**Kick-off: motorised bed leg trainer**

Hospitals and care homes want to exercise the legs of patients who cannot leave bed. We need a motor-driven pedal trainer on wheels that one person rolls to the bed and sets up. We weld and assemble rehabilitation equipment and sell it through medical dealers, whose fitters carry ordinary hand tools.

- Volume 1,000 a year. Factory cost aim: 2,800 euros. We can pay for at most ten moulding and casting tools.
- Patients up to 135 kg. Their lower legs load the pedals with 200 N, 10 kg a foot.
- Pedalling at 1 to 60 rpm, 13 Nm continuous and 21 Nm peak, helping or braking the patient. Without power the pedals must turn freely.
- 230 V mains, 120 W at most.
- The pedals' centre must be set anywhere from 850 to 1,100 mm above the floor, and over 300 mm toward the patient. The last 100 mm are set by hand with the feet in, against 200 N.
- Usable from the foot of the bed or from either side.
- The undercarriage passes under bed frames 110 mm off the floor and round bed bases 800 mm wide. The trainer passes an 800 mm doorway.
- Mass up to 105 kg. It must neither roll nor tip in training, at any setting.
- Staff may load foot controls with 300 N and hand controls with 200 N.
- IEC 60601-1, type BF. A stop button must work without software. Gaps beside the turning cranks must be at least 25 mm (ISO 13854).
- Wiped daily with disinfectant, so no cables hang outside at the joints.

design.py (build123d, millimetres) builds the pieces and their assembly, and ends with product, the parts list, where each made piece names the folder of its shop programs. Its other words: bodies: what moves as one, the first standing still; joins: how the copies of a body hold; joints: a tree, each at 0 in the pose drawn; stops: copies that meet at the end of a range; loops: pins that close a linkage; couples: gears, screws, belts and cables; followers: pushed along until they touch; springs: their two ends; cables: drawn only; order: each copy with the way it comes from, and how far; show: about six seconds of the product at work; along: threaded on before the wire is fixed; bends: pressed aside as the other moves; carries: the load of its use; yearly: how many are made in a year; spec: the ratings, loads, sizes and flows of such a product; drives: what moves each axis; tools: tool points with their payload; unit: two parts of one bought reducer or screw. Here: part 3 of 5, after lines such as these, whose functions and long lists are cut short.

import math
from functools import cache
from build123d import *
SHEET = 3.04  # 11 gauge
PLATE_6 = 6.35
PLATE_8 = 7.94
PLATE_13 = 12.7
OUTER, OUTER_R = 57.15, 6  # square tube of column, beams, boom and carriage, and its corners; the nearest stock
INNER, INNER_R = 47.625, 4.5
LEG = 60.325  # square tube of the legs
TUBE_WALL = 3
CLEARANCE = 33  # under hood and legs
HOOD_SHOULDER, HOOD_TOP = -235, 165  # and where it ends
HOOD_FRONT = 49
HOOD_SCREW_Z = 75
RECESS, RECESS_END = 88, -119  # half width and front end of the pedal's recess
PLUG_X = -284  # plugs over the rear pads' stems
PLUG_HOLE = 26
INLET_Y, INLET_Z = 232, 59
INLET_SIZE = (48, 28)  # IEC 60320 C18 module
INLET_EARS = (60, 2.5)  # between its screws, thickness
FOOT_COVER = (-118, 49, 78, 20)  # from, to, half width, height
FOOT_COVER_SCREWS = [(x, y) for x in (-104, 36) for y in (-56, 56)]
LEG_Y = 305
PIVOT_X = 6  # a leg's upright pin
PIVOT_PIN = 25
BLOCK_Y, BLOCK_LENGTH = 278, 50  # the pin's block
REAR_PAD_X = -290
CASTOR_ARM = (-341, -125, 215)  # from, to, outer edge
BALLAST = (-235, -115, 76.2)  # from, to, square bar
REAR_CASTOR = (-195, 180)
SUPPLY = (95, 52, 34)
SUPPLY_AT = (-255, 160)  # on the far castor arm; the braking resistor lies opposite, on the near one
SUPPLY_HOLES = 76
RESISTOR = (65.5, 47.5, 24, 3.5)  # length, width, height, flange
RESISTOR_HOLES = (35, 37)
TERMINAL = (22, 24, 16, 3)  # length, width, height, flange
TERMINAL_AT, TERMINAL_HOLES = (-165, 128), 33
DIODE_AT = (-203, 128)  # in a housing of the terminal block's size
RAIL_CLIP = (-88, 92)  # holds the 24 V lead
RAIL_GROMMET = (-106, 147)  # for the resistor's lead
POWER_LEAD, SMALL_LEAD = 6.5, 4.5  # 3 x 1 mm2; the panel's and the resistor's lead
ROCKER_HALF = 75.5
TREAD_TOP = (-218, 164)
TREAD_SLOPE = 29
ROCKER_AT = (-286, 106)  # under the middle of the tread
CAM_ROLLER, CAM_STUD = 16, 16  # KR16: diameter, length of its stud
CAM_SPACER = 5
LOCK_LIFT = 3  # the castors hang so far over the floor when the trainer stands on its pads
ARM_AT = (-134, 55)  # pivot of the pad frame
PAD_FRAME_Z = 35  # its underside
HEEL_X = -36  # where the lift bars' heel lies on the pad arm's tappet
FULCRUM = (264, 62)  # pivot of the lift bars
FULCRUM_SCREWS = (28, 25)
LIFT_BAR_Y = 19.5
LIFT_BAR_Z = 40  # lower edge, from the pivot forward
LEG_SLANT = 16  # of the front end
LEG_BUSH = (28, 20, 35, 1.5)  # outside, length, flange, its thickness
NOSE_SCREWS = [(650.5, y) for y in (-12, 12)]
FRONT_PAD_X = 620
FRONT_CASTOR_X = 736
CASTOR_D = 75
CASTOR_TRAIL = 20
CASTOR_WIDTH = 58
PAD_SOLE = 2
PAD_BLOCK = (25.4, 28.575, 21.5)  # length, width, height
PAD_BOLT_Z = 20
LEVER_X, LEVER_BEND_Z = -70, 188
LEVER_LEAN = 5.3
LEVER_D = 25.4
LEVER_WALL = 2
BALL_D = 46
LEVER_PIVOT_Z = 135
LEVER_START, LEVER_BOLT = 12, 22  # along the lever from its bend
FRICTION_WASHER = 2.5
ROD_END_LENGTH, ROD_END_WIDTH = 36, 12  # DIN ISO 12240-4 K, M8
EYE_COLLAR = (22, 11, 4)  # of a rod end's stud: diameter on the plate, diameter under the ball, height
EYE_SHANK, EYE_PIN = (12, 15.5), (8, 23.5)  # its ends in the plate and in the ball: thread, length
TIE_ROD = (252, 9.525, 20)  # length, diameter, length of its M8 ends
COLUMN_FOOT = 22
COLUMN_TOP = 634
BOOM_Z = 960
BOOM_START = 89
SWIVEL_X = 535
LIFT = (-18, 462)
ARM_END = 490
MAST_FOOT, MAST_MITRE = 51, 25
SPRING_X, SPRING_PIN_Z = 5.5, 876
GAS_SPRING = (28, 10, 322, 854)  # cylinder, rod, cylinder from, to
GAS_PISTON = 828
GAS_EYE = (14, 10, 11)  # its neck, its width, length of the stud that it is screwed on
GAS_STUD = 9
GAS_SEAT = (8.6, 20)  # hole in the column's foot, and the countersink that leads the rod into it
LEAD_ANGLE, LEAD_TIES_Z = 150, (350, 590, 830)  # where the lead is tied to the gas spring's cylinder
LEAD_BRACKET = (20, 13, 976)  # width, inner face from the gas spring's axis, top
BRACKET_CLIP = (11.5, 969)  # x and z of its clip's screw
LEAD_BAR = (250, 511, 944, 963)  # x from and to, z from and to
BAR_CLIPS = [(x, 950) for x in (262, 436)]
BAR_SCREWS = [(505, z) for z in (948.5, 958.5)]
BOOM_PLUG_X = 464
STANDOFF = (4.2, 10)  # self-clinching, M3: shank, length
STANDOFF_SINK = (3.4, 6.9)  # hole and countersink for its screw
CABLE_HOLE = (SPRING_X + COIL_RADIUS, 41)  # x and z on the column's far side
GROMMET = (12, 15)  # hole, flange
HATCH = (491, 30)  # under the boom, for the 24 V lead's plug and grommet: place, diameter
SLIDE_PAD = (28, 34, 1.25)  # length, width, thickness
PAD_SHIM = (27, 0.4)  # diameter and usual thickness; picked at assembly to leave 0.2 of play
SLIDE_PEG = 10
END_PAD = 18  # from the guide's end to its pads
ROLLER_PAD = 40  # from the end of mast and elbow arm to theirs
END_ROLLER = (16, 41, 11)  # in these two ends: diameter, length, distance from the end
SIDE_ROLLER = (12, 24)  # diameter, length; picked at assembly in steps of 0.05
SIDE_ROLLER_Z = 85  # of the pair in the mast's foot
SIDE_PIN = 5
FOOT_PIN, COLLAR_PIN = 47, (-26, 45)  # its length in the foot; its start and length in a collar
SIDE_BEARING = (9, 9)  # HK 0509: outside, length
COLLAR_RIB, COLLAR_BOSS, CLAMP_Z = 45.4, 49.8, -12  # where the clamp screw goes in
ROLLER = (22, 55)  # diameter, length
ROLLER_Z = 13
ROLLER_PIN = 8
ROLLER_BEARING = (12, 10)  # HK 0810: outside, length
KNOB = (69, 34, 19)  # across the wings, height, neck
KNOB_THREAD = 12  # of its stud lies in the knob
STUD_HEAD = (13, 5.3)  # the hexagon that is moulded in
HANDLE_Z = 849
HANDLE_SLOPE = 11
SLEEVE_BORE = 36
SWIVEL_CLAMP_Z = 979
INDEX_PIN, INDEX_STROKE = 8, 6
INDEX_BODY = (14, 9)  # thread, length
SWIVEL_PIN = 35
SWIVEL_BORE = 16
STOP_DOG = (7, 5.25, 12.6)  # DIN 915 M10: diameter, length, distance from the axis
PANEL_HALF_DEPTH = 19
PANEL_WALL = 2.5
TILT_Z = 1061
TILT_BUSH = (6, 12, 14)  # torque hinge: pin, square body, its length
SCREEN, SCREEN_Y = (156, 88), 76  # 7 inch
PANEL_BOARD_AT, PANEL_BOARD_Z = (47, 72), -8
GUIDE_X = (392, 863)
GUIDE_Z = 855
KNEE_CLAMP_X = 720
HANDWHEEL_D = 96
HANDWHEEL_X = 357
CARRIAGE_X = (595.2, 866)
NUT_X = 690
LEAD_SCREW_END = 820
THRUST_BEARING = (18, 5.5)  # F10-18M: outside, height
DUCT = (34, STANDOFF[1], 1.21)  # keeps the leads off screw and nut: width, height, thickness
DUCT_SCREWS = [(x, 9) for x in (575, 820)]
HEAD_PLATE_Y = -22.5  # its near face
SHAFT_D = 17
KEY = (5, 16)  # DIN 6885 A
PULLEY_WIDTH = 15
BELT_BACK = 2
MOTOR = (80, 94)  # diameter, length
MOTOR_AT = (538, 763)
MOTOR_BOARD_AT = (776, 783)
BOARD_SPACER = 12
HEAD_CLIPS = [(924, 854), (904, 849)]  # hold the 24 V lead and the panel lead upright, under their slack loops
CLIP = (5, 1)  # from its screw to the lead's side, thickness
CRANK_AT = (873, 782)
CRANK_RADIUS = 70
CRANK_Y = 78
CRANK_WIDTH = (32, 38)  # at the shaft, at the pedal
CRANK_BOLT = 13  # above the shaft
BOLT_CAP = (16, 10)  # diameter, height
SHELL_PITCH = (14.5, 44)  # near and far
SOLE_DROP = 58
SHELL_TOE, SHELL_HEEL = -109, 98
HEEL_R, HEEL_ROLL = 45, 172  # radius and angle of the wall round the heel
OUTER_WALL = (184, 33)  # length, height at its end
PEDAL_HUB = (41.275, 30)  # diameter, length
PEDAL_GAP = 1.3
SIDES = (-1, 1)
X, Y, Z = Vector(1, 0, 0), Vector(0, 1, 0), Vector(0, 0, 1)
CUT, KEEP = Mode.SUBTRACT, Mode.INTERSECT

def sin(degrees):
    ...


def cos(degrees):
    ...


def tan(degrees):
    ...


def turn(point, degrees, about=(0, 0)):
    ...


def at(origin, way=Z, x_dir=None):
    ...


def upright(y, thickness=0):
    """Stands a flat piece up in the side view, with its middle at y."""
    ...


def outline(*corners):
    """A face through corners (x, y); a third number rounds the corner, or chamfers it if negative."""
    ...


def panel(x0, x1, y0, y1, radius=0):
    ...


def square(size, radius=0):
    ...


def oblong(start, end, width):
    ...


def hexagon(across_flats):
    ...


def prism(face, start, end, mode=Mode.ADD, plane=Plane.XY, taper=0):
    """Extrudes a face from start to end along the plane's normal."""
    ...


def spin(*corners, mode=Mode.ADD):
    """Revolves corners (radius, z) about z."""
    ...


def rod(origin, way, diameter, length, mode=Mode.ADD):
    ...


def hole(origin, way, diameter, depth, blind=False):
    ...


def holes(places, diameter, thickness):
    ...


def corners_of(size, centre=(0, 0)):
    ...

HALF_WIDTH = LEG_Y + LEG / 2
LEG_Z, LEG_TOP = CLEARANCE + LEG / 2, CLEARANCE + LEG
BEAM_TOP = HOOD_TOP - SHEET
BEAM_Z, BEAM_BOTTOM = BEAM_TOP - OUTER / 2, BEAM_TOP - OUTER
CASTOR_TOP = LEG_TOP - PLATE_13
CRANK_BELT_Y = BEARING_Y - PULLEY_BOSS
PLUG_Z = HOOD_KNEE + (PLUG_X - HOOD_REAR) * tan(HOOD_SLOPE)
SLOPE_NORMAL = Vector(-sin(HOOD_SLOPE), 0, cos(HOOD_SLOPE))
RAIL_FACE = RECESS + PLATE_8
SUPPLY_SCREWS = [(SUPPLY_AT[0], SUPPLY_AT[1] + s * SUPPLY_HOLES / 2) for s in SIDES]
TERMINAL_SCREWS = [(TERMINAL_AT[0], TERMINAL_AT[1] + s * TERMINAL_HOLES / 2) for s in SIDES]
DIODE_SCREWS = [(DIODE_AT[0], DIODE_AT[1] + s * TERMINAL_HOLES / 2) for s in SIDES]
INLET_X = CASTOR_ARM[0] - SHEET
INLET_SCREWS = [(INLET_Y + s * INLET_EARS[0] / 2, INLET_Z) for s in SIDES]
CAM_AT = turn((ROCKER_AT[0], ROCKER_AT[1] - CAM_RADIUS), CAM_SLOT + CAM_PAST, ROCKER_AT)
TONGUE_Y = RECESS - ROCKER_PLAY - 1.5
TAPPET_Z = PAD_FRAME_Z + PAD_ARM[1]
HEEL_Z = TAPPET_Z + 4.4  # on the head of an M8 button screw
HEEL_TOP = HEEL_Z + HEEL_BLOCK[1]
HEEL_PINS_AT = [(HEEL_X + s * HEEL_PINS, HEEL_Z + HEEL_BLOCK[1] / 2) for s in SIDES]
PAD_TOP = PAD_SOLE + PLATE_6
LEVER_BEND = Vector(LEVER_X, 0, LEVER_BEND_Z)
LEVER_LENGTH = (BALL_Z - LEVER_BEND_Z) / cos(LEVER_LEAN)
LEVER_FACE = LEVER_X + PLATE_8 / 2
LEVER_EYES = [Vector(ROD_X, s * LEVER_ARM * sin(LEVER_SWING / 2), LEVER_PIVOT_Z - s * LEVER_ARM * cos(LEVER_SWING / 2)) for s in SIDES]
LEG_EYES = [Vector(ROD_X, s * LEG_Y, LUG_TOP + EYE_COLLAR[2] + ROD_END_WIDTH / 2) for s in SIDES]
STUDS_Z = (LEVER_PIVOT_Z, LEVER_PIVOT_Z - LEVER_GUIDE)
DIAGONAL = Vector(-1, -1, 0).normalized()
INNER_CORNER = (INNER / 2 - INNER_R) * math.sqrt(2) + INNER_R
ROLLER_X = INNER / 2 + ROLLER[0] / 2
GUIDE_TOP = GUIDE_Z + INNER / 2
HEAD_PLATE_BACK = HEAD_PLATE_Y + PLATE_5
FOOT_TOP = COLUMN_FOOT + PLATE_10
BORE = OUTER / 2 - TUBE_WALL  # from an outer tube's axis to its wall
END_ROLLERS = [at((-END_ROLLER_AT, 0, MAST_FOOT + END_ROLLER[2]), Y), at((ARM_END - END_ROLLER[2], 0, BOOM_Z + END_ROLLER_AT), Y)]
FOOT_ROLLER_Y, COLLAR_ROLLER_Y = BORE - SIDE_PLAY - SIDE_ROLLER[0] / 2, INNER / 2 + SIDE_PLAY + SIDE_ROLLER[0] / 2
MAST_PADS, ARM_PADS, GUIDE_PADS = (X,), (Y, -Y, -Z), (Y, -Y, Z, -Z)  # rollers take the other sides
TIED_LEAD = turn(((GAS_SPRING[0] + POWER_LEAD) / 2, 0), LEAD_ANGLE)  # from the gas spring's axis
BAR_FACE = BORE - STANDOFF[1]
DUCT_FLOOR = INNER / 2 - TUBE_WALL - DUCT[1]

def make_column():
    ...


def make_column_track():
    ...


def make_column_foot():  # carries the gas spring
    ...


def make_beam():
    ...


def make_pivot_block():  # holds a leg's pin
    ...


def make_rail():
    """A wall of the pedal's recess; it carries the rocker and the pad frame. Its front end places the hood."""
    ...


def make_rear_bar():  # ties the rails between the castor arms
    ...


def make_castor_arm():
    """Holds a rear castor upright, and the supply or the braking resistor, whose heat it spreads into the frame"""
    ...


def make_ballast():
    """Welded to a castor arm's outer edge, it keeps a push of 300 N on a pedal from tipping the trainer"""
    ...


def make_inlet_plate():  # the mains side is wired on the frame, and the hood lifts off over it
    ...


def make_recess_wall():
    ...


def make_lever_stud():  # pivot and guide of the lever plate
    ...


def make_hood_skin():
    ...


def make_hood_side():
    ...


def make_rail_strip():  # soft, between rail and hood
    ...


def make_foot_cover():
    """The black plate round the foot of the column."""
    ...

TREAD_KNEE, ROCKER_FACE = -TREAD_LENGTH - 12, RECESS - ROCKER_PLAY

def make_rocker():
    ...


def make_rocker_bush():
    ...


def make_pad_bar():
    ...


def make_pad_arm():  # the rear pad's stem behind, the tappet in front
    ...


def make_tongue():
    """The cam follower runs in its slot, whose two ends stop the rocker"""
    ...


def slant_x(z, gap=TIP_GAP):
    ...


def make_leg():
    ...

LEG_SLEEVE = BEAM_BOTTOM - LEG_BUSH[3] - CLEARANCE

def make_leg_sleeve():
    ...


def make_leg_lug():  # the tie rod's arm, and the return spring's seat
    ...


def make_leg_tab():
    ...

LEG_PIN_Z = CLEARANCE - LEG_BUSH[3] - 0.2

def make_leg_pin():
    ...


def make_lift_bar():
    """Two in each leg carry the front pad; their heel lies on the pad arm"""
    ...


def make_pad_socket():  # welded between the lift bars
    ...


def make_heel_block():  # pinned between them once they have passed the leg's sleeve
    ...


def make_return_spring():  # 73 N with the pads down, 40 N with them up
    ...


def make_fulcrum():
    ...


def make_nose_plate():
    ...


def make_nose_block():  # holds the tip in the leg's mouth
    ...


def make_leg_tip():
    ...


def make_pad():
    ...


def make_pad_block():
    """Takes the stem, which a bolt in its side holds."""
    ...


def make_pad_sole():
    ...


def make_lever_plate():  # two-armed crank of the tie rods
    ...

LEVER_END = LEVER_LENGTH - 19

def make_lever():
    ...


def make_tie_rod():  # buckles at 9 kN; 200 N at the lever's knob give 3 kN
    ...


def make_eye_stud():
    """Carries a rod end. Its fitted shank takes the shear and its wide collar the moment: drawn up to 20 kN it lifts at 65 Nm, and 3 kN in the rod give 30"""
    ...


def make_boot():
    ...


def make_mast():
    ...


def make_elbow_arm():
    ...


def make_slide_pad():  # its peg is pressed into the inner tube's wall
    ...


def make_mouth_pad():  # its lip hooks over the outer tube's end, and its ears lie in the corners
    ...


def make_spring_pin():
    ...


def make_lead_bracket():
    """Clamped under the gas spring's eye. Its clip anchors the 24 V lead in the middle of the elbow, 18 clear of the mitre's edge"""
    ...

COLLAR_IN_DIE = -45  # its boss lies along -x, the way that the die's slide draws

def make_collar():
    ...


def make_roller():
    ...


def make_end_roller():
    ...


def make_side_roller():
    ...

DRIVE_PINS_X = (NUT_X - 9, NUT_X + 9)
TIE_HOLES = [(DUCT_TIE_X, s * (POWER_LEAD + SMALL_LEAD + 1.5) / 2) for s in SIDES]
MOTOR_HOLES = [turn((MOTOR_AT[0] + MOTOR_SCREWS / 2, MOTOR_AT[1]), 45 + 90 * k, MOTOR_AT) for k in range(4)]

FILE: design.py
def make_sole():
    r, centre = HEEL_R - SHEET, (SHELL_HEEL, HEEL_R)
    rim = [turn((SHELL_HEEL, SHEET), a, centre) for a in (0, HEEL_ROLL / 2, HEEL_ROLL)]
    toe = turn((SHELL_HEEL + OUTER_WALL[0], HEEL_R - r), HEEL_ROLL, centre)
    with BuildPart() as part:
        with BuildSketch():
            with BuildLine():
                ThreePointArc(*rim)
                Line(rim[2], toe)
                RadiusArc(toe, (SHELL_TOE, SHEET), -130)
                Line((SHELL_TOE, SHEET), rim[0])
            make_face()
        extrude(amount=SHEET)
    return part.part


# ---- Standard parts ----

SOCKET_KEY = {3: 2.5, 4: 3, 5: 4, 6: 5, 8: 6}
BUTTON_HEAD = {4: (7.6, 2.2, 2.5), 5: (9.5, 2.75, 3), 6: (10.5, 3.3, 4), 8: (14, 4.4, 5)}  # diameter, height, key
CAP_HEAD = {3: 5.5, 4: 7, 5: 8.5, 6: 10, 8: 13}
SHOULDER = {8: (6, 11, 13, 5.5), 12: (10, 16, 18, 9)}  # ISO 7379: thread, its length, head, its height
NUT = {5: (8, 4.7, 6.2), 6: (10, 5.2, 7), 8: (13, 6.8, 9.2), 10: (16, 8.4, 11.4), 12: (18, 10.8, 14.4)}  # across flats, height, height with a nylon insert
PAN_HEAD = {2.9: (5.5, 2.4), 3: (5.6, 2.4), 3.5: (6.6, 2.9), 4: (8, 3.1)}
BEARINGS = {6001: (12, 17.1, 28, 8), 6002: (15, 20.4, 32, 9), 6003: (17, 22.8, 35, 10)}  # bore, inner ring, outside, width


@cache
def cap_screw(d, length):
    with BuildPart() as part:
        spin((0, -length), (d / 2, -length, -0.4), (d / 2, 0), (CAP_HEAD[d] / 2, 0), (CAP_HEAD[d] / 2, d, -d / 10), (0, d))
        prism(hexagon(SOCKET_KEY[d]), 0.45 * d, d, CUT)
    return part.part


@cache
def button_screw(d, length):
    head, height, key = BUTTON_HEAD[d]
    with BuildPart() as part:
        spin((0, -length), (d / 2, -length, -0.5), (d / 2, 0), (head / 2, 0), (head / 2, 0.15 * height), (0.35 * head, height, 0.6 * height), (0, height))
        prism(hexagon(key), 0.3 * height, height, CUT)
    return part.part


@cache
def countersunk_screw(d, length):
    """z = 0 is the top of its head."""
    with BuildPart() as part:
        spin((0, -length), (d / 2, -length, -0.5), (d / 2, -0.62 * d), (1.12 * d, 0), (0, 0))
        prism(hexagon(0.6 * d), -0.44 * d, 0, CUT)
    return part.part


@cache
def pan_screw(d, length, pointed=False):
    head, height = PAN_HEAD[d]
    tip = [(0.1 * d, -length), (d / 2, 0.8 * d - length)] if pointed else [(d / 2, -length, -0.4)]
    with BuildPart() as part:
        spin((0, -length), *tip, (d / 2, 0), (head / 2, 0), (head / 2, height, height / 2), (0, height))
        for angle in (0, 90):
            prism(panel(-d / 2, d / 2, -0.3, 0.3).moved(Rot(0, 0, angle)), height / 2, height, CUT)
    return part.part


@cache
def hex_bolt(d, length):
    with BuildPart() as part:
        spin((0, -length), (d / 2, -length, -0.6), (d / 2, 0), (0, 0))
        prism(hexagon(NUT[d][0]), 0, {6: 4, 10: 6.4}[d])
    return part.part


@cache
def set_screw(d, length):
    with BuildPart() as part:
        spin((0, -length), (d / 2, -length, -0.5), (d / 2, 0), (0, 0))
        prism(hexagon(d / 2), -0.39 * length, 0, CUT)
    return part.part


@cache
def shoulder_screw(shoulder, length):
    """The shoulder ends at z = 0."""
    r, (d, thread_length, head, height) = shoulder / 2 - 0.02, SHOULDER[shoulder]
    with BuildPart() as part:
        spin((0, -thread_length), (d / 2, -thread_length, -0.6), (d / 2, 0), (r, 0), (r, length), (head / 2, length), (head / 2, length + height, -0.6), (0, length + height))
        prism(hexagon(shoulder / 2), length + 0.45 * height, length + height, CUT)
    return part.part


def make_dog_screw():
    """The dog's end is at z = 0."""
    d, length, _ = STOP_DOG
    with BuildPart() as part:
        spin((0, 0), (d / 2, 0, -0.3), (d / 2, length), (5, length, -0.6), (5, 14), (0, 14))
        prism(hexagon(5), 10, 14, CUT)
    return part.part


def in_clip(lead):
    """Where a lead's axis lies in its clip: across, and up."""
    return CLIP[0] + lead / 2, CLIP[1] + lead / 2 + 0.05


@cache
def cable_clip(lead):
    across, height = in_clip(lead)
    with BuildPart() as part:
        prism(panel(-4, 4, -4, across, 0), 0, CLIP[1])
        rod((-4, across, height), X, 2 * height - 0.1, 8)
        hole((-4, across, height), X, lead, 8)
        holes([(0, 0)], 3.2, CLIP[1])
    return part.part


def make_cable_tie():
    half, top = TIE_HOLES[1][1] - 0.5, DUCT[2] + POWER_LEAD
    with BuildPart() as part:
        prism(panel(-half - 1, half + 1, -1, top + 1, 1), -1.25, 1.25, plane=Plane.YZ)
        prism(panel(-half, half, 0, top), -1.25, 1.25, CUT, Plane.YZ)
    return part.part


def make_spring_tie():
    return band([(0, 0, GAS_SPRING[0] / 2), (*TIED_LEAD, POWER_LEAD / 2)], 1, -1.8, 1.8)


def make_plug_tie():
    """Round the lead bar and the boom plug; y = 0 is the bar's face."""
    low, high, middle = *LEAD_BAR[2:], BOOM_PLUG.Z
    with BuildPart() as part:
        for out, mode in ((1, Mode.ADD), (0, CUT)):
            prism(outline((SHEET + out, low - out), (SHEET + out, high + out), (-out / 2, high + out), (-10 - out, middle + 3.5 + out), (-10 - out, middle - 3.5 - out / 2), (-out / 2, low - out)), -1.25, 1.25, mode, Plane.YZ)
    return part.part


@cache
def nut(d, kind="plain"):
    flats, height, locking = NUT[d]
    height = d / 2 if kind == "thin" else height
    with BuildPart() as part:
        prism(hexagon(flats), 0, height)
        spin((0, 0), (0.6 * flats, 0, -0.1 * flats), (0.6 * flats, height, -0.1 * flats), (0, height), mode=KEEP)
        if kind == "locking":
            spin((0, height), (0.47 * flats, height), (0.4 * flats, locking), (0, locking))
        holes([(0, 0)], d, locking)
    return part.part


@cache
def ring(bore, outside, height, chamfer=0):
    with BuildPart() as part:
        spin((bore / 2, 0, -chamfer), (outside / 2, 0, -chamfer), (outside / 2, height, -chamfer), (bore / 2, height, -chamfer))
    return part.part


@cache
def circlip(bore, outside, height):
    with BuildPart() as part:
        add(ring(bore, outside, height))
        prism(panel(0, outside, -2, 2), 0, height, CUT)
    return part.part


@cache
def flanged_bush(bore, outside, length, flange, thickness):
    """The flange stands on z = 0, the sleeve points down."""
    with BuildPart() as part:
        spin((bore / 2, -length), (outside / 2, -length, -0.3), (outside / 2, 0), (flange / 2, 0), (flange / 2, thickness), (bore / 2, thickness))
    return part.part


@cache
def dowel(d, length):
    with BuildPart() as part:
        spin((0, 0), (d / 2, 0, -d / 10), (d / 2, length, -d / 10), (0, length))
    return part.part


def inner_ring(number):
    bore, inner, _, width = BEARINGS[number]
    return ring(bore, inner, width, 0.3)


def outer_ring(number):
    _, inner, outside, width = BEARINGS[number]
    return ring(inner + 0.4, outside, width, 0.3)


@cache
def spacer(thread, flats, length, stud):
    """Hexagon spacer, with a stud below and a tapped hole above."""
    with BuildPart() as part:
        prism(hexagon(flats), 0, length)
        rod((0, 0, 0), -Z, thread, stud)
        hole((0, 0, length), -Z, thread, 2.75 * thread)
    return part.part


@cache
def plug(bore, head, depth, dome=1.8):
    with BuildPart() as part:
        spin((bore / 2 - 1.2, -depth - 2), (bore / 2 - 0.2, -depth - 2), (bore / 2 + 0.3, -depth - 0.1), (bore / 2, -depth - 0.1), (bore / 2, 0), (head / 2, 0), (head / 2 - 1.2 * dome, 0.8 * dome, 1.6 * dome), (0, dome), (0, 0), (bore / 2 - 1.2, 0))
    return part.part


@cache
def cover_cap(diameter, height):
    with BuildPart() as part:
        spin((0, 0), (diameter / 2, 0), (diameter / 2, height, 0.8 * height), (0, height))
    return part.part


def make_pin_plug():
    r = SWIVEL_BORE / 2
    with BuildPart() as part:
        spin((r - 1.2, -8), (r + 0.25, -8, -0.5), (r + 0.25, -0.6), (r, 0), (r + 2, 0), (r + 2, 1, 0.8), (0, 1), (0, 0), (r - 1.2, 0))
    return part.part


def make_bolt_cap():
    with BuildPart() as part:
        spin((0, 0), (BOLT_CAP[0] / 2, 0), (BOLT_CAP[0] / 2, BOLT_CAP[1], 3.5), (0, BOLT_CAP[1]))
        prism(hexagon(NUT[6][0] - 0.06), 0, BOLT_CAP[1] - 1.4, CUT)
    return part.part


def make_hatch_plug():
    """Its barb is short enough to lie in the gap between the tubes."""
    r, barb = HATCH[1] / 2, -TUBE_WALL - 0.1
    with BuildPart() as part:
        spin((r - 1.2, barb - 1.2), (r - 0.2, barb - 1.2), (r + 0.3, barb), (r, barb), (r, 0), (r + 1.5, 0), (r + 1.5, 1, 0.8), (0, 1), (0, 0), (r - 1.2, 0))
    return part.part


@cache
def grommet(lead, wall):
    bore, neck, flange = lead / 2, GROMMET[0] / 2, GROMMET[1] / 2
    with BuildPart() as part:
        spin((bore, -wall - 1.2), (neck - 0.5, -wall - 1.2), (neck + 0.5, -wall), (neck, -wall), (neck, 0), (flange, 0), (flange, 1.5, 1), (bore, 1.5, 1))
    return part.part


def make_insert():
    with BuildPart() as part:
        spin((2, 0), (2.5, 0), (2.5, -8), (2, -8))
    return part.part


def make_key():
    with BuildPart() as part:
        prism(oblong((0, -(KEY[1] - KEY[0]) / 2), (0, (KEY[1] - KEY[0]) / 2), KEY[0]), SHAFT_D / 2 - 3, SHAFT_D / 2 + 2, plane=Plane.YZ)
    return part.part


def make_o_ring():
    with BuildPart() as part:
        Torus(8.25, 0.75)
    return part.part


# ---- Bought units ----


def make_castor_stem():
    with BuildPart() as part:
        spin((0, -28), (5, -28), (5, -1.5), (11, -1.5), (11, 0), (5, 0), (5, 12, -0.6), (0, 12))
    return part.part


CASTOR_AXLE = (-CASTOR_TRAIL, 0, LOCK_LIFT + CASTOR_D / 2 - CASTOR_TOP)


def make_castor_body():
    with BuildPart() as part:
        rod(Vector(CASTOR_AXLE) - Y * 11.5, Y, CASTOR_D - 5, 23)
        rod((0, 0, -1.5), -Z, 22.6, 38)
        hole((0, 0, 0), -Z, 10.1, 28.5)
        hole(Vector(CASTOR_AXLE) - Y * 12, Y, 8.1, 24)
    return part.part


def make_castor_wheels():
    r, half = CASTOR_D / 2 - 4.5, CASTOR_WIDTH / 2
    side = [(4, 12), (r, 12), (r, half, 1), (13.5, half), (13.5, half - 0.8), (12.7, half - 0.8), (12.7, half + 0.4, 1), (0, half + 0.4)]
    with BuildPart() as part:
        spin(*[(c[0], -c[1], *c[2:]) for c in side[::-1]], *side)
    return part.part


def make_castor_tyre():
    with BuildPart() as part:
        spin((CASTOR_D / 2 - 4.5, -8), (CASTOR_D / 2, -8, 3), (CASTOR_D / 2, 8, 3), (CASTOR_D / 2 - 4.5, 8))
    return part.part


def make_cam_follower():
    with BuildPart() as part:
        spin((0, -CAM_STUD), (3, -CAM_STUD, -0.5), (3, 0), (CAM_ROLLER / 2, 0, -0.5), (CAM_ROLLER / 2, 11, -0.5), (0, 11))
        prism(hexagon(3), 8, 11, CUT)
    return part.part


def make_rod_end():
    with BuildPart() as part:
        rod((0, 0, -4.5), Z, 24, 9)
        rod((10, 0, 0), X, 9, 5)
        rod((15, 0, 0), X, 12.5, ROD_END_LENGTH - 15)
        Sphere(7.95, mode=CUT)
        hole((ROD_END_LENGTH, 0, 0), -X, 8, 17)
    return part.part


def make_rod_ball():
    with BuildPart() as part:
        Sphere(7.9)
        Box(20, 20, ROD_END_WIDTH, mode=KEEP)
        hole((0, 0, -8), Z, 8, 16)
    return part.part


def make_ball_knob():
    with BuildPart() as part:
        Sphere(BALL_D / 2)
        split(bisect_by=Plane.XY.offset(LEVER_END - LEVER_LENGTH))
        rod((0, 0, LEVER_END - LEVER_LENGTH), -Z, LEVER_D - 2 * LEVER_WALL - 0.1, 25)
    return part.part


def make_wing_knob():
    span, height, neck = KNOB
    with BuildPart() as part:
        prism(outline((-span / 2, height - 13, 1.5), (-14, height - 10.5, 5), (-neck / 2, height - 16), (neck / 2, height - 16), (14, height - 10.5, 5), (span / 2, height - 13, 1.5),
                      (span / 2, height - 5.5, 3), (0, height + 1.6, 100), (-span / 2, height - 5.5, 3)), -12, 12, plane=Plane.XZ)
        prism(outline((-span / 2 - 1, -6), (0, -10.6, 60), (span / 2 + 1, -6), (span / 2 + 1, 6), (0, 10.6, 60), (-span / 2 - 1, 6)), 0, height + 2, KEEP)
        spin((0, 0), (neck / 2 - 0.6, 0, 1), (neck / 2, height - 9), (0, height - 9))
        hole((0, 0, 0), Z, 8, KNOB_THREAD)
        prism(hexagon(STUD_HEAD[0]), KNOB_THREAD - STUD_HEAD[1], KNOB_THREAD, CUT)
    return part.part


@cache
def wing_stud(length):
    with BuildPart() as part:
        spin((0, 0), (4, 0, -0.8), (4, length), (0, length))
        prism(hexagon(STUD_HEAD[0]), length - STUD_HEAD[1], length)
    return part.part


def make_index_body():
    return ring(INDEX_PIN + 0.03, *INDEX_BODY)


def make_index_pin():
    knob = INDEX_BODY[1]
    with BuildPart() as part:
        spin((0, -INDEX_STROKE), (INDEX_PIN / 2, -INDEX_STROKE, -0.5), (INDEX_PIN / 2, knob), (8.5, knob, 0.5), (8.5, knob + 9.5, 1), (11.5, knob + 9.5, 1), (11.5, knob + 15, 2.5), (0, knob + 15))
    return part.part


def make_tilt_bush():
    pin, size, length = TILT_BUSH
    with BuildPart() as part:
        prism(square(size, 1), 0, length)
        holes([(0, 0)], pin + 0.03, length)
    return part.part


HANDWHEEL_HUB = GUIDE_X[0] - THRUST_BEARING[1] - HANDWHEEL_X
HANDWHEEL_PIN_X = HANDWHEEL_X + HANDWHEEL_HUB - 5


def make_handwheel():
    r = HANDWHEEL_D / 2
    with BuildPart() as part:
        spin((0, 4), (r - 12, 4, 6), (r - 8, 0, 3), (r - 1, 1, 5), (r, 20, 3), (r - 5, 20, 1), (r - 7, 10, 3), (14, 10, 2), (13, HANDWHEEL_HUB, 0.5), (5, HANDWHEEL_HUB), (5, 9), (0, 9))
        with Locations((r - 13, 0, 0)):
            Cylinder(5.5, 38)
        add(Pos(r - 13, 0, -50) * revolve(Plane.XZ * outline((0, 0), (8, 0, 5), (8.5, 33, 2), (0, 33)), Axis.Z, mode=Mode.PRIVATE))
        hole((0, -15, HANDWHEEL_PIN_X - HANDWHEEL_X), Y, 3, 30)
    return part.part


def make_lead_screw():
    start = GUIDE_X[0] + PLATE_8 + THRUST_BEARING[1] + 0.1
    with BuildPart() as part:
        spin((0, HANDWHEEL_X + 10), (4.99, HANDWHEEL_X + 10, -0.5), (4.99, start), (8, start), (8, LEAD_SCREW_END, -1.5), (0, LEAD_SCREW_END))
        hole((0, -6, HANDWHEEL_PIN_X), Y, 3, 12)
    return part.part


NUT_FACE = INNER / 2 - TUBE_WALL - 0.4


def make_lead_nut():
    with BuildPart() as part:
        prism(panel(-11, NUT_FACE, -11, DUCT_FLOOR - 0.6, 2), -20, 20, plane=Plane.YZ)
        hole((-20, 0, 0), X, 16.1, 40)
        for x in DRIVE_PINS_X:
            hole((x - NUT_X, NUT_FACE, 0), -Y, 6, NUT_FACE)
    return part.part


def make_gas_cylinder():
    d, piston_rod, low, high = GAS_SPRING
    with BuildPart() as part:
        spin((piston_rod / 2 + 0.05, low), (d / 2, low, 1.5), (d / 2, high, 4), (0, high), (0, GAS_PISTON - LIFT[0]), (d / 2 - 2, GAS_PISTON - LIFT[0]), (d / 2 - 2, GAS_PISTON - 15 - LIFT[1]), (piston_rod / 2 + 0.05, GAS_PISTON - 15 - LIFT[1]))
        rod((0, 0, high), Z, 8, GAS_EYE[2])
    return part.part


GAS_EYE_Z = GAS_SPRING[3] + SHEET


def make_gas_eye():
    (neck, width, stud), r = GAS_EYE, GAS_EYE[0] / 2
    with BuildPart() as part:
        rod((0, 0, GAS_EYE_Z), Z, neck, stud)
        prism(outline((-r, GAS_EYE_Z + stud), (r, GAS_EYE_Z + stud), (r, SPRING_PIN_Z + r, r), (-r, SPRING_PIN_Z + r, r)), -width / 2, width / 2, plane=Plane.XZ)
        hole((0, -r, SPRING_PIN_Z), Y, 8.1, neck)
        hole((0, 0, GAS_EYE_Z), Z, 8, stud - 1)
    return part.part


GAS_NECK = FOOT_TOP - (GAS_SEAT[1] - 8) / 2  # where the rod's cone runs into its stud

def make_gas_rod():
    d, r, foot = GAS_SPRING[0], GAS_SPRING[1] / 2, GAS_NECK
    with BuildPart() as part:
        spin((0, foot - GAS_STUD), (4, foot - GAS_STUD, -0.6), (4, foot), (r, foot + r - 4), (r, GAS_PISTON - 15), (d / 2 - 2.05, GAS_PISTON - 15), (d / 2 - 2.05, GAS_PISTON), (0, GAS_PISTON))
    return part.part


def make_motor():
    """z = 0 is the flange; the body and its encoder lie behind it."""
    d, length = MOTOR
    with BuildPart() as part:
        spin((5.1, 2), (12.5, 2), (12.5, 0), (d / 2, 0, -1), (d / 2, -length, -3), (20, -length), (20, -length - 14, -1), (0, -length - 14), (0, -length + 4), (22.5, -length + 4), (22.5, -12), (5.1, -12))
        for x, y in MOTOR_HOLES:
            hole((x - MOTOR_AT[0], y - MOTOR_AT[1], 0), -Z, 5, 9)
    return part.part


def make_motor_rotor():
    with BuildPart() as part:
        spin((0, 29), (5, 29, -0.5), (5, -12.2), (22, -12.2), (22, 4.2 - MOTOR[1]), (0, 4.2 - MOTOR[1]))
        prism(panel(4.5, 6, -5, 5), 12, 29, CUT)
    return part.part


def band(wheels, thickness, start, end):
    """Closed round wheels (x, y, radius), counter-clockwise; a negative radius lies on its back."""

    def loop(offset):
        runs, edges = [], []
        for (x0, y0, r0), (x1, y1, r1) in zip(wheels, wheels[1:] + wheels[:1]):
            normal = math.degrees(math.atan2(y1 - y0, x1 - x0) - math.acos((r0 - r1) / math.hypot(x1 - x0, y1 - y0)))
            runs.append((Vector(*turn((x0 + r0 + offset, y0), normal, (x0, y0))), Vector(*turn((x1 + r1 + offset, y1), normal, (x1, y1)))))
        for (a, b), (following, _) in zip(runs, runs[1:] + runs[:1]):
            edges += [Edge.make_line(a, b), Edge.make_tangent_arc(b, (b - a).normalized(), following)]
        return Face(Wire(edges))

    with BuildPart() as part:
        prism(loop(thickness), start, end)
        prism(loop(0), start, end, CUT)
    return part.part


def belt(wheels):
    return band(wheels, BELT_BACK, 0.5, PULLEY_WIDTH - 0.5)


def make_idler_hub():
    length = HEAD_PLATE_Y - CRANK_BELT_Y + PULLEY_WIDTH + 0.5
    return ring(8.1, 14, length)


def make_supply():
    with BuildPart() as part:
        prism(panel(-SUPPLY[0] / 2, SUPPLY[0] / 2, -SUPPLY[1] / 2, SUPPLY[1] / 2, 2), 0, SUPPLY[2])
        holes([(s * SUPPLY_HOLES / 2, 0) for s in SIDES], 4, 7)
    return part.part


def make_inlet():
    w, h, ear, flange = INLET_SIZE[0] / 2, INLET_SIZE[1] / 2, INLET_EARS[0] / 2, INLET_EARS[1]
    with BuildPart() as part:
        prism(panel(-ear - 5, ear + 5, -h - 2, h + 2, 8), 0, flange)
        prism(panel(0.1 - w, w - 0.1, 0.1 - h, h - 0.1, 1.6), -26, 0)
        holes([(s * ear, 0) for s in SIDES], 3.4, flange)
        prism(outline((-20, -8), (4, -8), (4, 8, -5), (-20, 8, -5)), -15, flange, CUT)
        prism(panel(8, 19, -9, 9, 1), flange, flange + 2)
    return part.part


def make_resistor():
    length, width, height, flange = RESISTOR
    with BuildPart() as part:
        prism(panel(-length / 2, length / 2, -width / 2, width / 2), 0, flange)
        prism(panel(-length / 2, length / 2, -13.4, 13.4), flange, height)
        holes(corners_of(RESISTOR_HOLES), 4.4, flange)
    return part.part


def make_terminal_block():
    length, width, height, flange = TERMINAL
    with BuildPart() as part:
        prism(panel(-length / 2, length / 2, -TERMINAL_HOLES / 2 - 4, TERMINAL_HOLES / 2 + 4, 2), 0, flange)
        prism(panel(-length / 2, length / 2, -width / 2, width / 2), flange, height)
        holes([(0, s * TERMINAL_HOLES / 2) for s in SIDES], 3.2, flange)
    return part.part


def make_boom_plug():
    """Plug and socket, mated"""
    with BuildPart() as part:
        prism(panel(-5, 5, -3.5, 3.5, 0.5), -12, 12, plane=Plane.YZ)
        prism(panel(-6, 4, -1.5, 1.5), -5, -3.5)  # latch
    return part.part


def make_index_sensor():
    with BuildPart() as part:
        spin((0, -10), (4, -10, -0.5), (4, 20), (0, 20))
    return part.part


def make_screen():
    inside = PANEL_HALF_DEPTH - PANEL_WALL
    with BuildPart() as part:
        prism(panel(0.2 - SCREEN[0] / 2, SCREEN[0] / 2 - 0.2, 0.2 - SCREEN[1] / 2, SCREEN[1] / 2 - 0.2, 2), inside, PANEL_HALF_DEPTH - 0.3)
        prism(panel(-82.5, 82.5, -49, 49), inside - 8, inside)
    return part.part


@cache
def push_button(d):
    with BuildPart() as part:
        spin((0, -17), (d / 2 - 1, -17), (d / 2 - 1, -PANEL_WALL - 2), (d / 2 + 0.4, -PANEL_WALL - 0.05), (d / 2, -PANEL_WALL - 0.05), (d / 2, 0), (d / 2 + 2, 0), (d / 2 + 1.5, 1), (0, 1.4))
    return part.part


def make_lamp():
    with BuildPart() as part:
        spin((0, 0), (1.9, 0), (1.9, 1), (1.5, 1), (1.5, 5.15, 1.4), (0, 5.15))
        prism(panel(-1.5, 1.5, -0.25, 0.25), -4, 0)
    return part.part


# ---- Where the sub-assemblies lie ----

LEGS = [Pos(0, s * LEG_Y, 0) for s in SIDES]
CASTORS = [Pos(FRONT_CASTOR_X, s * LEG_Y, CASTOR_TOP) for s in SIDES] + [Pos(REAR_CASTOR[0], s * REAR_CASTOR[1], CASTOR_TOP) for s in SIDES]
CASTOR_WHEELS = [c * Pos(*CASTOR_AXLE) * Rot(90, 0, 0) for c in CASTORS]
PADS = [Pos(x, s * LEG_Y, 0) for x in (FRONT_PAD_X, REAR_PAD_X) for s in SIDES]
LEVER = Pos(*LEVER_BEND) * Rot(0, -LEVER_LEAN, 0)
ROD_WAYS = [(b - a).normalized() for a, b in zip(LEVER_EYES, LEG_EYES)]
ROD_ENDS = [p for a, b, w in zip(LEVER_EYES, LEG_EYES, ROD_WAYS) for p in (at(a, X, w), at(b, X.cross(w) * w.Y, -w))]
COLLARS = [Pos(0, 0, COLUMN_TOP), at((BOOM_START, 0, BOOM_Z), -X, -Z)]
CARRIAGE_MOUTH = at((CARRIAGE_X[0], 0, GUIDE_Z), -X, -Z)
# A pad's seat, the way that it faces and the shim under it; those that face a roller carry nothing, and have none
SHIM = PAD_SHIM[1]
SLIDE_PADS = [(at(way * (INNER / 2) + place, way, along), way, SHIM * (way.Y != 0 or ways is GUIDE_PADS)) for ways, place, along in (
    (MAST_PADS, (0, 0, MAST_FOOT + ROLLER_PAD), Z), (ARM_PADS, (ARM_END - ROLLER_PAD, 0, BOOM_Z), X), (GUIDE_PADS, (GUIDE_X[1] - END_PAD, 0, GUIDE_Z), X)) for way in ways]
# Beside a collar's side rollers they stand a little back, and bear only under the clamp screw
MOUTH_PADS = [(mouth * at(way * BORE, way, Z), SHIM * (way != -X or mouth is CARRIAGE_MOUTH))
              for mouth in (*COLLARS, CARRIAGE_MOUTH) for way in (Y, -Y, -X, X) if way != X or mouth is CARRIAGE_MOUTH]
ROLLERS = [*[(collar * at((ROLLER_X, 0, ROLLER_Z), Y), ROLLER[1]) for collar in COLLARS], *[(place, END_ROLLER[1]) for place in END_ROLLERS]]
SIDE_ROLLERS = [*[collar * at((0, s * COLLAR_ROLLER_Y, ROLLER_Z), X) for collar in COLLARS for s in SIDES], *[at((0, s * FOOT_ROLLER_Y, SIDE_ROLLER_Z), X) for s in SIDES]]
EYE_STUDS = [at(p - way * (ROD_END_WIDTH / 2 + EYE_COLLAR[2]), way, x_dir) for a, b in zip(LEVER_EYES, LEG_EYES) for p, way, x_dir in ((a, X, Y), (b, Z, Y))]
CLAMP_TIPS = [*[c * at(Z * CLAMP_Z + DIAGONAL * INNER_CORNER, DIAGONAL, Z.cross(DIAGONAL)) for c in COLLARS],
              at((SWIVEL_X + SWIVEL_PIN / 2 - 0.02, 0, SWIVEL_CLAMP_Z), X, Y), at((KNEE_CLAMP_X, 0, GUIDE_TOP), Z, X)]
HANDLE = Pos(0, 0, HANDLE_Z) * Rot(0, -HANDLE_SLOPE, 0)
PANEL = at((SWIVEL_X, 0, TILT_Z), X, Y)
PANEL_BOARD_PLACE = PANEL * Pos(*PANEL_BOARD_AT, PANEL_BOARD_Z)
MOTOR_BOARD_Y = HEAD_PLATE_BACK + BOARD_SPACER
MOTOR_BOARD_PLACE = at((MOTOR_BOARD_AT[0], MOTOR_BOARD_Y, MOTOR_BOARD_AT[1]), Y, X)
INDEX_X = SWIVEL_X + SLEEVE_BORE / 2
DUCT_Z = GUIDE_Z + DUCT_FLOOR
BOOM_PLUG = Vector(BOOM_PLUG_X, BAR_FACE - 5, BAR_CLIPS[1][1] + in_clip(POWER_LEAD)[0])
PEDALS = [Vector(CRANK_AT[0], s * (CRANK_Y + PLATE_13), CRANK_AT[1] + s * CRANK_RADIUS) for s in SIDES]
CRANKS = [at((CRANK_AT[0], s * CRANK_Y, CRANK_AT[1]), Y * s, X) for s in SIDES]
AXLES = [at(p, Y * s, X) for p, s in zip(PEDALS, SIDES)]
SHELLS = [Pos(*(p + Y * s * (PEDAL_GAP + PEDAL_HUB[1]))) * Rot(0, pitch, 0) * Pos(0, 0, -SOLE_DROP) for p, s, pitch in zip(PEDALS, SIDES, SHELL_PITCH)]
PINCH_BOLT = CRANK_WIDTH[0] + 8
PINCH_ENDS = [crank * at((s * CRANK_WIDTH[0] / 2, CRANK_BOLT, PLATE_13 / 2), X * s) for crank in CRANKS for s in SIDES]


def on_head(place, y, way=-Y):
    """A place of the side view at depth y; z points to the near side unless told."""
    return at((place[0], y, place[1]), way, X)


CLIPS = [on_head(RAIL_CLIP, RAIL_FACE, Y), *[on_head(place, HEAD_PLATE_BACK, Y) * Rot(0, 0, 90) for place in HEAD_CLIPS],
         on_head(BRACKET_CLIP, LEAD_BRACKET[1]) * Rot(0, 0, 180), *[on_head(place, BAR_FACE) for place in BAR_CLIPS]]
STANDOFFS = [*[Pos(*place, DUCT_Z) for place in DUCT_SCREWS], *[on_head(place, BAR_FACE, Y) for place in BAR_SCREWS]]

if __name__ == "__main__":
    assembly = Compound(children=[
        Location() * make_column(),  # Column-1
        at((-BORE, 0, 0), X, Z) * make_column_track(),  # Column track-1
        Pos(0, 0, COLUMN_FOOT) * make_column_foot(),  # Column foot-1
        on_head(CABLE_HOLE, OUTER / 2, Y) * grommet(POWER_LEAD, TUBE_WALL),  # Grommet-1
        *[at((0, s * OUTER / 2, BEAM_Z), Y * s, X) * make_beam() for s in SIDES],  # Beam
        *[Pos(0, 0, BEAM_Z) * Rot(90 - 90 * s, 0, 0) * Pos(0, BLOCK_Y, 0) * make_pivot_block() for s in SIDES],  # Pivot block
        *[upright(s * (RECESS + PLATE_8 / 2), PLATE_8) * make_rail() for s in SIDES],  # Rail
        Pos(0, 0, CASTOR_TOP) * make_rear_bar(),  # Rear bar-1
        *[place * make_castor_arm() for place in (Pos(0, 0, LEG_TOP) * Rot(180, 0, 0), Pos(0, 0, CASTOR_TOP))],  # Castor arm
        *[Pos(0, s * (CASTOR_ARM[2] + BALLAST[2] / 2), CASTOR_TOP) * make_ballast() for s in SIDES],  # Ballast
        at((INLET_X, 0, 0), X, Y) * make_inlet_plate(),  # Inlet plate-1
        *[on_head(RAIL_GROMMET, s * RAIL_FACE, Y * s) * grommet(SMALL_LEAD, PLATE_8) for s in SIDES],  # Rail grommet
        *[upright(s * (RECESS + PLATE_8 / 2), PLATE_8) * make_rail_strip() for s in SIDES],  # Rail strip
        at((RECESS_END, 0, BEAM_TOP), X, Y) * make_recess_wall(),  # Recess wall-1
        *[at((-OUTER / 2, 0, z), -X, Y) * make_lever_stud() for z in STUDS_Z],  # Lever stud
        Location() * make_hood_skin(),  # Hood skin-1
        *[upright(s * (HALF_WIDTH - SHEET / 2), SHEET) * make_hood_side() for s in SIDES],  # Hood side
        *[at((HOOD_FRONT, s * (RECESS + PLATE_8 / 2), HOOD_SCREW_Z), X) * button_screw(4, 12) for s in SIDES],  # Hood screw
        *[at((PLUG_X, s * LEG_Y, PLUG_Z), SLOPE_NORMAL) * plug(PLUG_HOLE, 32, SHEET) for s in SIDES],  # Hood plug
        Pos(0, 0, HOOD_TOP) * make_foot_cover(),  # Foot cover-1
        *[at((x, y, BEAM_TOP), -Z) * pan_screw(3.5, 13, True) for x, y in FOOT_COVER_SCREWS],  # Foot cover screw
        at((INLET_X, INLET_Y, INLET_Z), -X, Y) * make_inlet(),  # Mains inlet-1
        *[at((INLET_X - INLET_EARS[1], *place), -X) * pan_screw(3, 8) for place in INLET_SCREWS],  # Inlet screw
        at((*SUPPLY_AT, LEG_TOP), Z, Y) * make_supply(),  # Power supply-1
        *[at((*place, CASTOR_TOP), -Z) * button_screw(4, 18) for place in SUPPLY_SCREWS],  # Supply screw
        Pos(SUPPLY_AT[0], -SUPPLY_AT[1], LEG_TOP) * make_resistor(),  # Braking resistor-1
        *[Pos(x, -y, LEG_TOP + RESISTOR[3]) * pan_screw(4, 12) for x, y in corners_of(RESISTOR_HOLES, SUPPLY_AT)],  # Resistor screw
        Pos(*TERMINAL_AT, LEG_TOP) * make_terminal_block(),  # Terminal block-1
        Pos(*DIODE_AT, LEG_TOP) * make_terminal_block(),  # Blocking diode-1
        *[Pos(*place, LEG_TOP + TERMINAL[3]) * pan_screw(3, 10) for place in TERMINAL_SCREWS + DIODE_SCREWS],  # Terminal screw
        *[clip * cable_clip(POWER_LEAD) for clip in CLIPS[:2] + CLIPS[3:]],  # Cable clip
        CLIPS[2] * cable_clip(SMALL_LEAD),  # Small cable clip-1
        *[clip * Pos(0, 0, CLIP[1]) * pan_screw(3, 6) for clip in CLIPS[:4]],  # Clip screw
        *[clip * Pos(0, 0, CLIP[1]) * pan_screw(3, 5) for clip in CLIPS[4:]],  # Bar clip screw
        *[place * ring(3, *STANDOFF) for place in STANDOFFS],  # Standoff
        *[place * Pos(0, 0, STANDOFF[1] + TUBE_WALL - (STANDOFF_SINK[1] - 6.72) / 2) * countersunk_screw(3, 8) for place in STANDOFFS],  # Standoff screw

        Pos(TREAD_TOP[0], 0, TREAD_TOP[1]) * Rot(0, -TREAD_SLOPE, 0) * make_rocker(),  # Rocker-1
        *[on_head(ROCKER_AT, s * ROCKER_FACE, -Y * s) * make_rocker_bush() for s in SIDES],  # Rocker bush
        *[on_head(ROCKER_AT, s * RECESS, -Y * s) * shoulder_screw(12, 16) for s in SIDES],  # Rocker pivot
        *[on_head(CAM_AT, s * ROCKER_HALF, Y * s) * make_cam_follower() for s in SIDES],  # Cam follower
        *[on_head(CAM_AT, s * (ROCKER_HALF - SHEET), -Y * s) * ring(6.4, 14, CAM_SPACER) for s in SIDES],  # Cam spacer
        *[on_head(CAM_AT, s * (ROCKER_HALF - SHEET - CAM_SPACER), -Y * s) * nut(6, "locking") for s in SIDES],  # Cam nut
        Pos(0, 0, PAD_FRAME_Z) * make_pad_bar(),  # Pad bar-1
        *[leg * Pos(0, 0, PAD_FRAME_Z) * make_pad_arm() for leg in LEGS],  # Pad arm
        *[leg * Pos(HEEL_X, 0, TAPPET_Z) * button_screw(8, 12) for leg in LEGS],  # Tappet
        *[upright(s * (TONGUE_Y - PLATE_8 / 2), PLATE_8) * make_tongue() for s in SIDES],  # Tongue
        *[on_head(ARM_AT, s * TONGUE_Y, Y * s) * flanged_bush(12.03, 14, 7.9, 20, 1.5) for s in SIDES],  # Arm bush
        *[on_head(ARM_AT, s * RECESS, -Y * s) * shoulder_screw(12, 12) for s in SIDES],  # Arm pivot
        *[on_head(place, s * RAIL_FACE, Y * s) * nut(10, "thin") for place in (ROCKER_AT, ARM_AT) for s in SIDES],  # Pivot nut

        *[leg * Pos(0, 0, LEG_Z) * make_leg() for leg in LEGS],  # Leg
        *[leg * Pos(PIVOT_X, 0, CLEARANCE) * make_leg_sleeve() for leg in LEGS],  # Leg sleeve
        *[leg * Pos(0, 0, LEG_TOP) * make_leg_lug() for leg in LEGS],  # Leg lug
        *[upright(s * (LEG_Y - LEG / 2 + OUTER_R + PLATE_6 / 2), PLATE_6) * Pos(0, LEG_TOP) * make_leg_tab() for s in SIDES],  # Leg tab
        *[leg * at((PIVOT_X, 0, z), way) * flanged_bush(PIVOT_PIN + 0.03, *LEG_BUSH) for leg in LEGS for z, way in ((CLEARANCE, -Z), (CLEARANCE + LEG_SLEEVE, Z))],  # Leg bush
        *[leg * Pos(PIVOT_X, 0, LEG_PIN_Z) * make_leg_pin() for leg in LEGS],  # Leg pin
        *[leg * at((PIVOT_X - PIVOT_PIN / 2 + 1.515 - 20, 0, BEAM_Z), -X) * set_screw(8, 20) for leg in LEGS],  # Leg pin screw
        *[leg * Pos(FULCRUM[0], 0, CLEARANCE + TUBE_WALL) * make_fulcrum() for leg in LEGS],  # Fulcrum
        *[leg * on_head(FULCRUM, -25, Y) * dowel(12, 50) for leg in LEGS],  # Fulcrum pin
        *[leg * at((*place, CLEARANCE), -Z) * button_screw(6, 16) for leg in LEGS for place in corners_of(FULCRUM_SCREWS, (FULCRUM[0], 0))],  # Fulcrum screw
        *[leg * upright(s * (LIFT_BAR_Y + PLATE_6 / 2), PLATE_6) * make_lift_bar() for leg in LEGS for s in SIDES],  # Lift bar
        *[leg * Pos(FRONT_PAD_X, 0, LIFT_BAR_Z) * make_pad_socket() for leg in LEGS],  # Pad socket
        *[leg * Pos(HEEL_X, 0, HEEL_Z) * make_heel_block() for leg in LEGS],  # Heel block
        *[leg * on_head(place, -25, Y) * dowel(6, 50) for leg in LEGS for place in HEEL_PINS_AT],  # Heel pin
        *[leg * Pos(HEEL_X, 0, HEEL_TOP) * make_return_spring() for leg in LEGS],  # Return spring
        *[leg * at((HEEL_X, 0, z), way) * cap_screw(8, 8) for leg in LEGS for z, way in ((HEEL_TOP, Z), (LEG_TOP, -Z))],  # Spring guide
        *[leg * at((slant_x(CASTOR_TOP), 0, CASTOR_TOP), (cos(LEG_SLANT), 0, -sin(LEG_SLANT)), Y) * make_nose_plate() for leg in LEGS],  # Nose plate
        *[castor * make_leg_tip() for castor in CASTORS[:2]],  # Leg tip
        *[leg * Pos(0, 0, CLEARANCE + TUBE_WALL) * make_nose_block() for leg in LEGS],  # Nose block
        *[leg * at((*place, CLEARANCE), -Z) * button_screw(6, 12) for leg in LEGS for place in NOSE_SCREWS],  # Nose screw
        *[castor * Pos(0, 0, PLATE_13) * cover_cap(20, 1.2) for castor in CASTORS[:2]],  # Tip cap
        *[leg * Pos(FRONT_PAD_X, 0, LEG_TOP) * plug(20, 27, TUBE_WALL, 3) for leg in LEGS],  # Leg plug
        *[pad * Pos(0, 0, PAD_SOLE) * make_pad() for pad in PADS],  # Pad
        *[pad * make_pad_sole() for pad in PADS],  # Pad sole
        *[pad * Pos(0, 0, PAD_TOP) * make_pad_block() for pad in PADS],  # Pad block
        *[pad * Pos(0, 0, PAD_TOP + 55) * set_screw(12, 55) for pad in PADS],  # Pad stem
        *[pad * at((0, -6 - 10, PAD_BOLT_Z), -Y, Z) * hex_bolt(10, 10) for pad in PADS],  # Pad bolt
        *[pad * Pos(0, 0, PAD_TOP + PAD_BLOCK[2]) * ring(13, 37, 3) for pad in PADS[:2]],  # Pad washer
        *[castor * make_castor_stem() for castor in CASTORS],  # Castor stem
        *[castor * make_castor_body() for castor in CASTORS],  # Castor body
        *[wheel * make_castor_wheels() for wheel in CASTOR_WHEELS],  # Castor wheels
        *[wheel * Pos(0, 0, s * (CASTOR_WIDTH / 2 - 8.5)) * make_castor_tyre() for wheel in CASTOR_WHEELS for s in SIDES],  # Castor tyre

        Pos(LEVER_X, 0, LEVER_PIVOT_Z) * make_lever_plate(),  # Lever plate-1
        *[at((x, 0, z), -X) * ring(13, 24, FRICTION_WASHER) for x in (LEVER_FACE + FRICTION_WASHER, LEVER_FACE - PLATE_8) for z in STUDS_Z],  # Friction washer
        *[at((LEVER_FACE - PLATE_8 - FRICTION_WASHER, 0, z), -X) * ring(13, 24, 0.5) for z in STUDS_Z],  # Lever spring washer
        *[at((LEVER_FACE - PLATE_8 - FRICTION_WASHER - 0.5, 0, z), -X) * nut(12, "locking") for z in STUDS_Z],  # Lever nut
        LEVER * make_lever(),  # Lever-1
        LEVER * at((-LEVER_D / 2, 0, LEVER_BOLT), -X) * button_screw(5, 35),  # Lever bolt-1
        LEVER * at((LEVER_D / 2, 0, LEVER_BOLT), X) * nut(5, "locking"),  # Lever bolt nut-1
        LEVER * Pos(0, 0, LEVER_LENGTH) * make_ball_knob(),  # Ball knob-1
        Pos(LEVER_X + (LEVER_BEND_Z - HOOD_TOP - FOOT_COVER[3]) * tan(LEVER_LEAN), 0, HOOD_TOP + FOOT_COVER[3]) * make_boot(),  # Boot-1
        *[at((a + b) / 2 + w * TIE_ROD[0] / 2, w) * make_tie_rod() for a, b, w in zip(LEVER_EYES, LEG_EYES, ROD_WAYS)],  # Tie rod
        *[end * make_rod_end() for end in ROD_ENDS],  # Rod end
        *[end * at((ROD_END_LENGTH, 0, 0), X) * nut(8, "thin") for end in ROD_ENDS],  # Rod nut
        *[at(p, way) * make_rod_ball() for a, b in zip(LEVER_EYES, LEG_EYES) for p, way in ((a, X), (b, Z))],  # Rod ball
        *[stud * make_eye_stud() for stud in EYE_STUDS],  # Eye stud
        *[stud * at((0, 0, -PLATE_8), -Z, X) * nut(EYE_SHANK[0], "thin") for stud in EYE_STUDS],  # Stud nut
        *[stud * Pos(0, 0, EYE_COLLAR[2] + ROD_END_WIDTH) * nut(EYE_PIN[0], "locking") for stud in EYE_STUDS],  # Eye nut

        Location() * make_mast(),  # Mast-1
        Pos(0, 0, BOOM_Z) * make_elbow_arm(),  # Elbow arm-1
        Pos(SPRING_X, 0, 0) * make_gas_cylinder(),  # Gas cylinder-1
        Pos(SPRING_X, 0, 0) * make_gas_rod(),  # Gas rod-1
        Pos(SPRING_X, 0, 0) * make_gas_eye(),  # Gas eye-1
        Pos(SPRING_X, 0, 0) * make_lead_bracket(),  # Lead bracket-1
        *[Pos(SPRING_X, 0, z) * make_spring_tie() for z in LEAD_TIES_Z],  # Spring tie
        at((SPRING_X, 0, COLUMN_FOOT), -Z) * nut(8, "thin"),  # Gas rod nut-1
        on_head((SPRING_X, SPRING_PIN_Z), 0.3 - INNER / 2, Y) * make_spring_pin(),  # Spring pin-1
        *[seat * Pos(0, 0, shim) * make_slide_pad() for seat, _, shim in SLIDE_PADS],  # Slide pad
        *[seat * Pos(0, 0, -shim) * make_mouth_pad() for seat, shim in MOUTH_PADS],  # Mouth pad
        *[seat * ring(SLIDE_PEG + 0.2, *PAD_SHIM) for seat, _, shim in SLIDE_PADS if shim],  # Pad shim
        *[seat * Pos(-SLIDE_PAD[0] / 2, 0, -shim) * ring(SLIDE_PEG + 0.2, *PAD_SHIM) for seat, shim in MOUTH_PADS if shim],  # Pad shim
        *[collar * Rot(0, 0, -COLLAR_IN_DIE) * make_collar() for collar in COLLARS],  # Collar
        *[place * make_roller() for place, _ in ROLLERS[:2]],  # Roller
        *[place * make_end_roller() for place in END_ROLLERS],  # End roller
        *[place * at((0, 0, s * (length / 2 - 0.5)), -Z * s) * ring(ROLLER_PIN + 0.04, *ROLLER_BEARING) for place, length in ROLLERS for s in SIDES],  # Roller bearing
        *[place * Pos(0, 0, -35) * dowel(ROLLER_PIN, 70) for place, _ in ROLLERS[:2]],  # Roller pin
        *[place * Pos(0, 0, -25) * dowel(ROLLER_PIN, 50) for place in END_ROLLERS],  # End roller pin
        *[place * make_side_roller() for place in SIDE_ROLLERS],  # Side roller
        *[place * at((0, 0, s * (SIDE_ROLLER[1] / 2 - 0.5)), -Z * s) * ring(SIDE_PIN + 0.04, *SIDE_BEARING) for place in SIDE_ROLLERS for s in SIDES],  # Side bearing
        *[place * Pos(0, 0, COLLAR_PIN[0]) * dowel(SIDE_PIN, COLLAR_PIN[1]) for place in SIDE_ROLLERS[:4]],  # Collar pin
        *[place * Pos(0, 0, -FOOT_PIN / 2) * dowel(SIDE_PIN, FOOT_PIN) for place in SIDE_ROLLERS[4:]],  # Foot pin
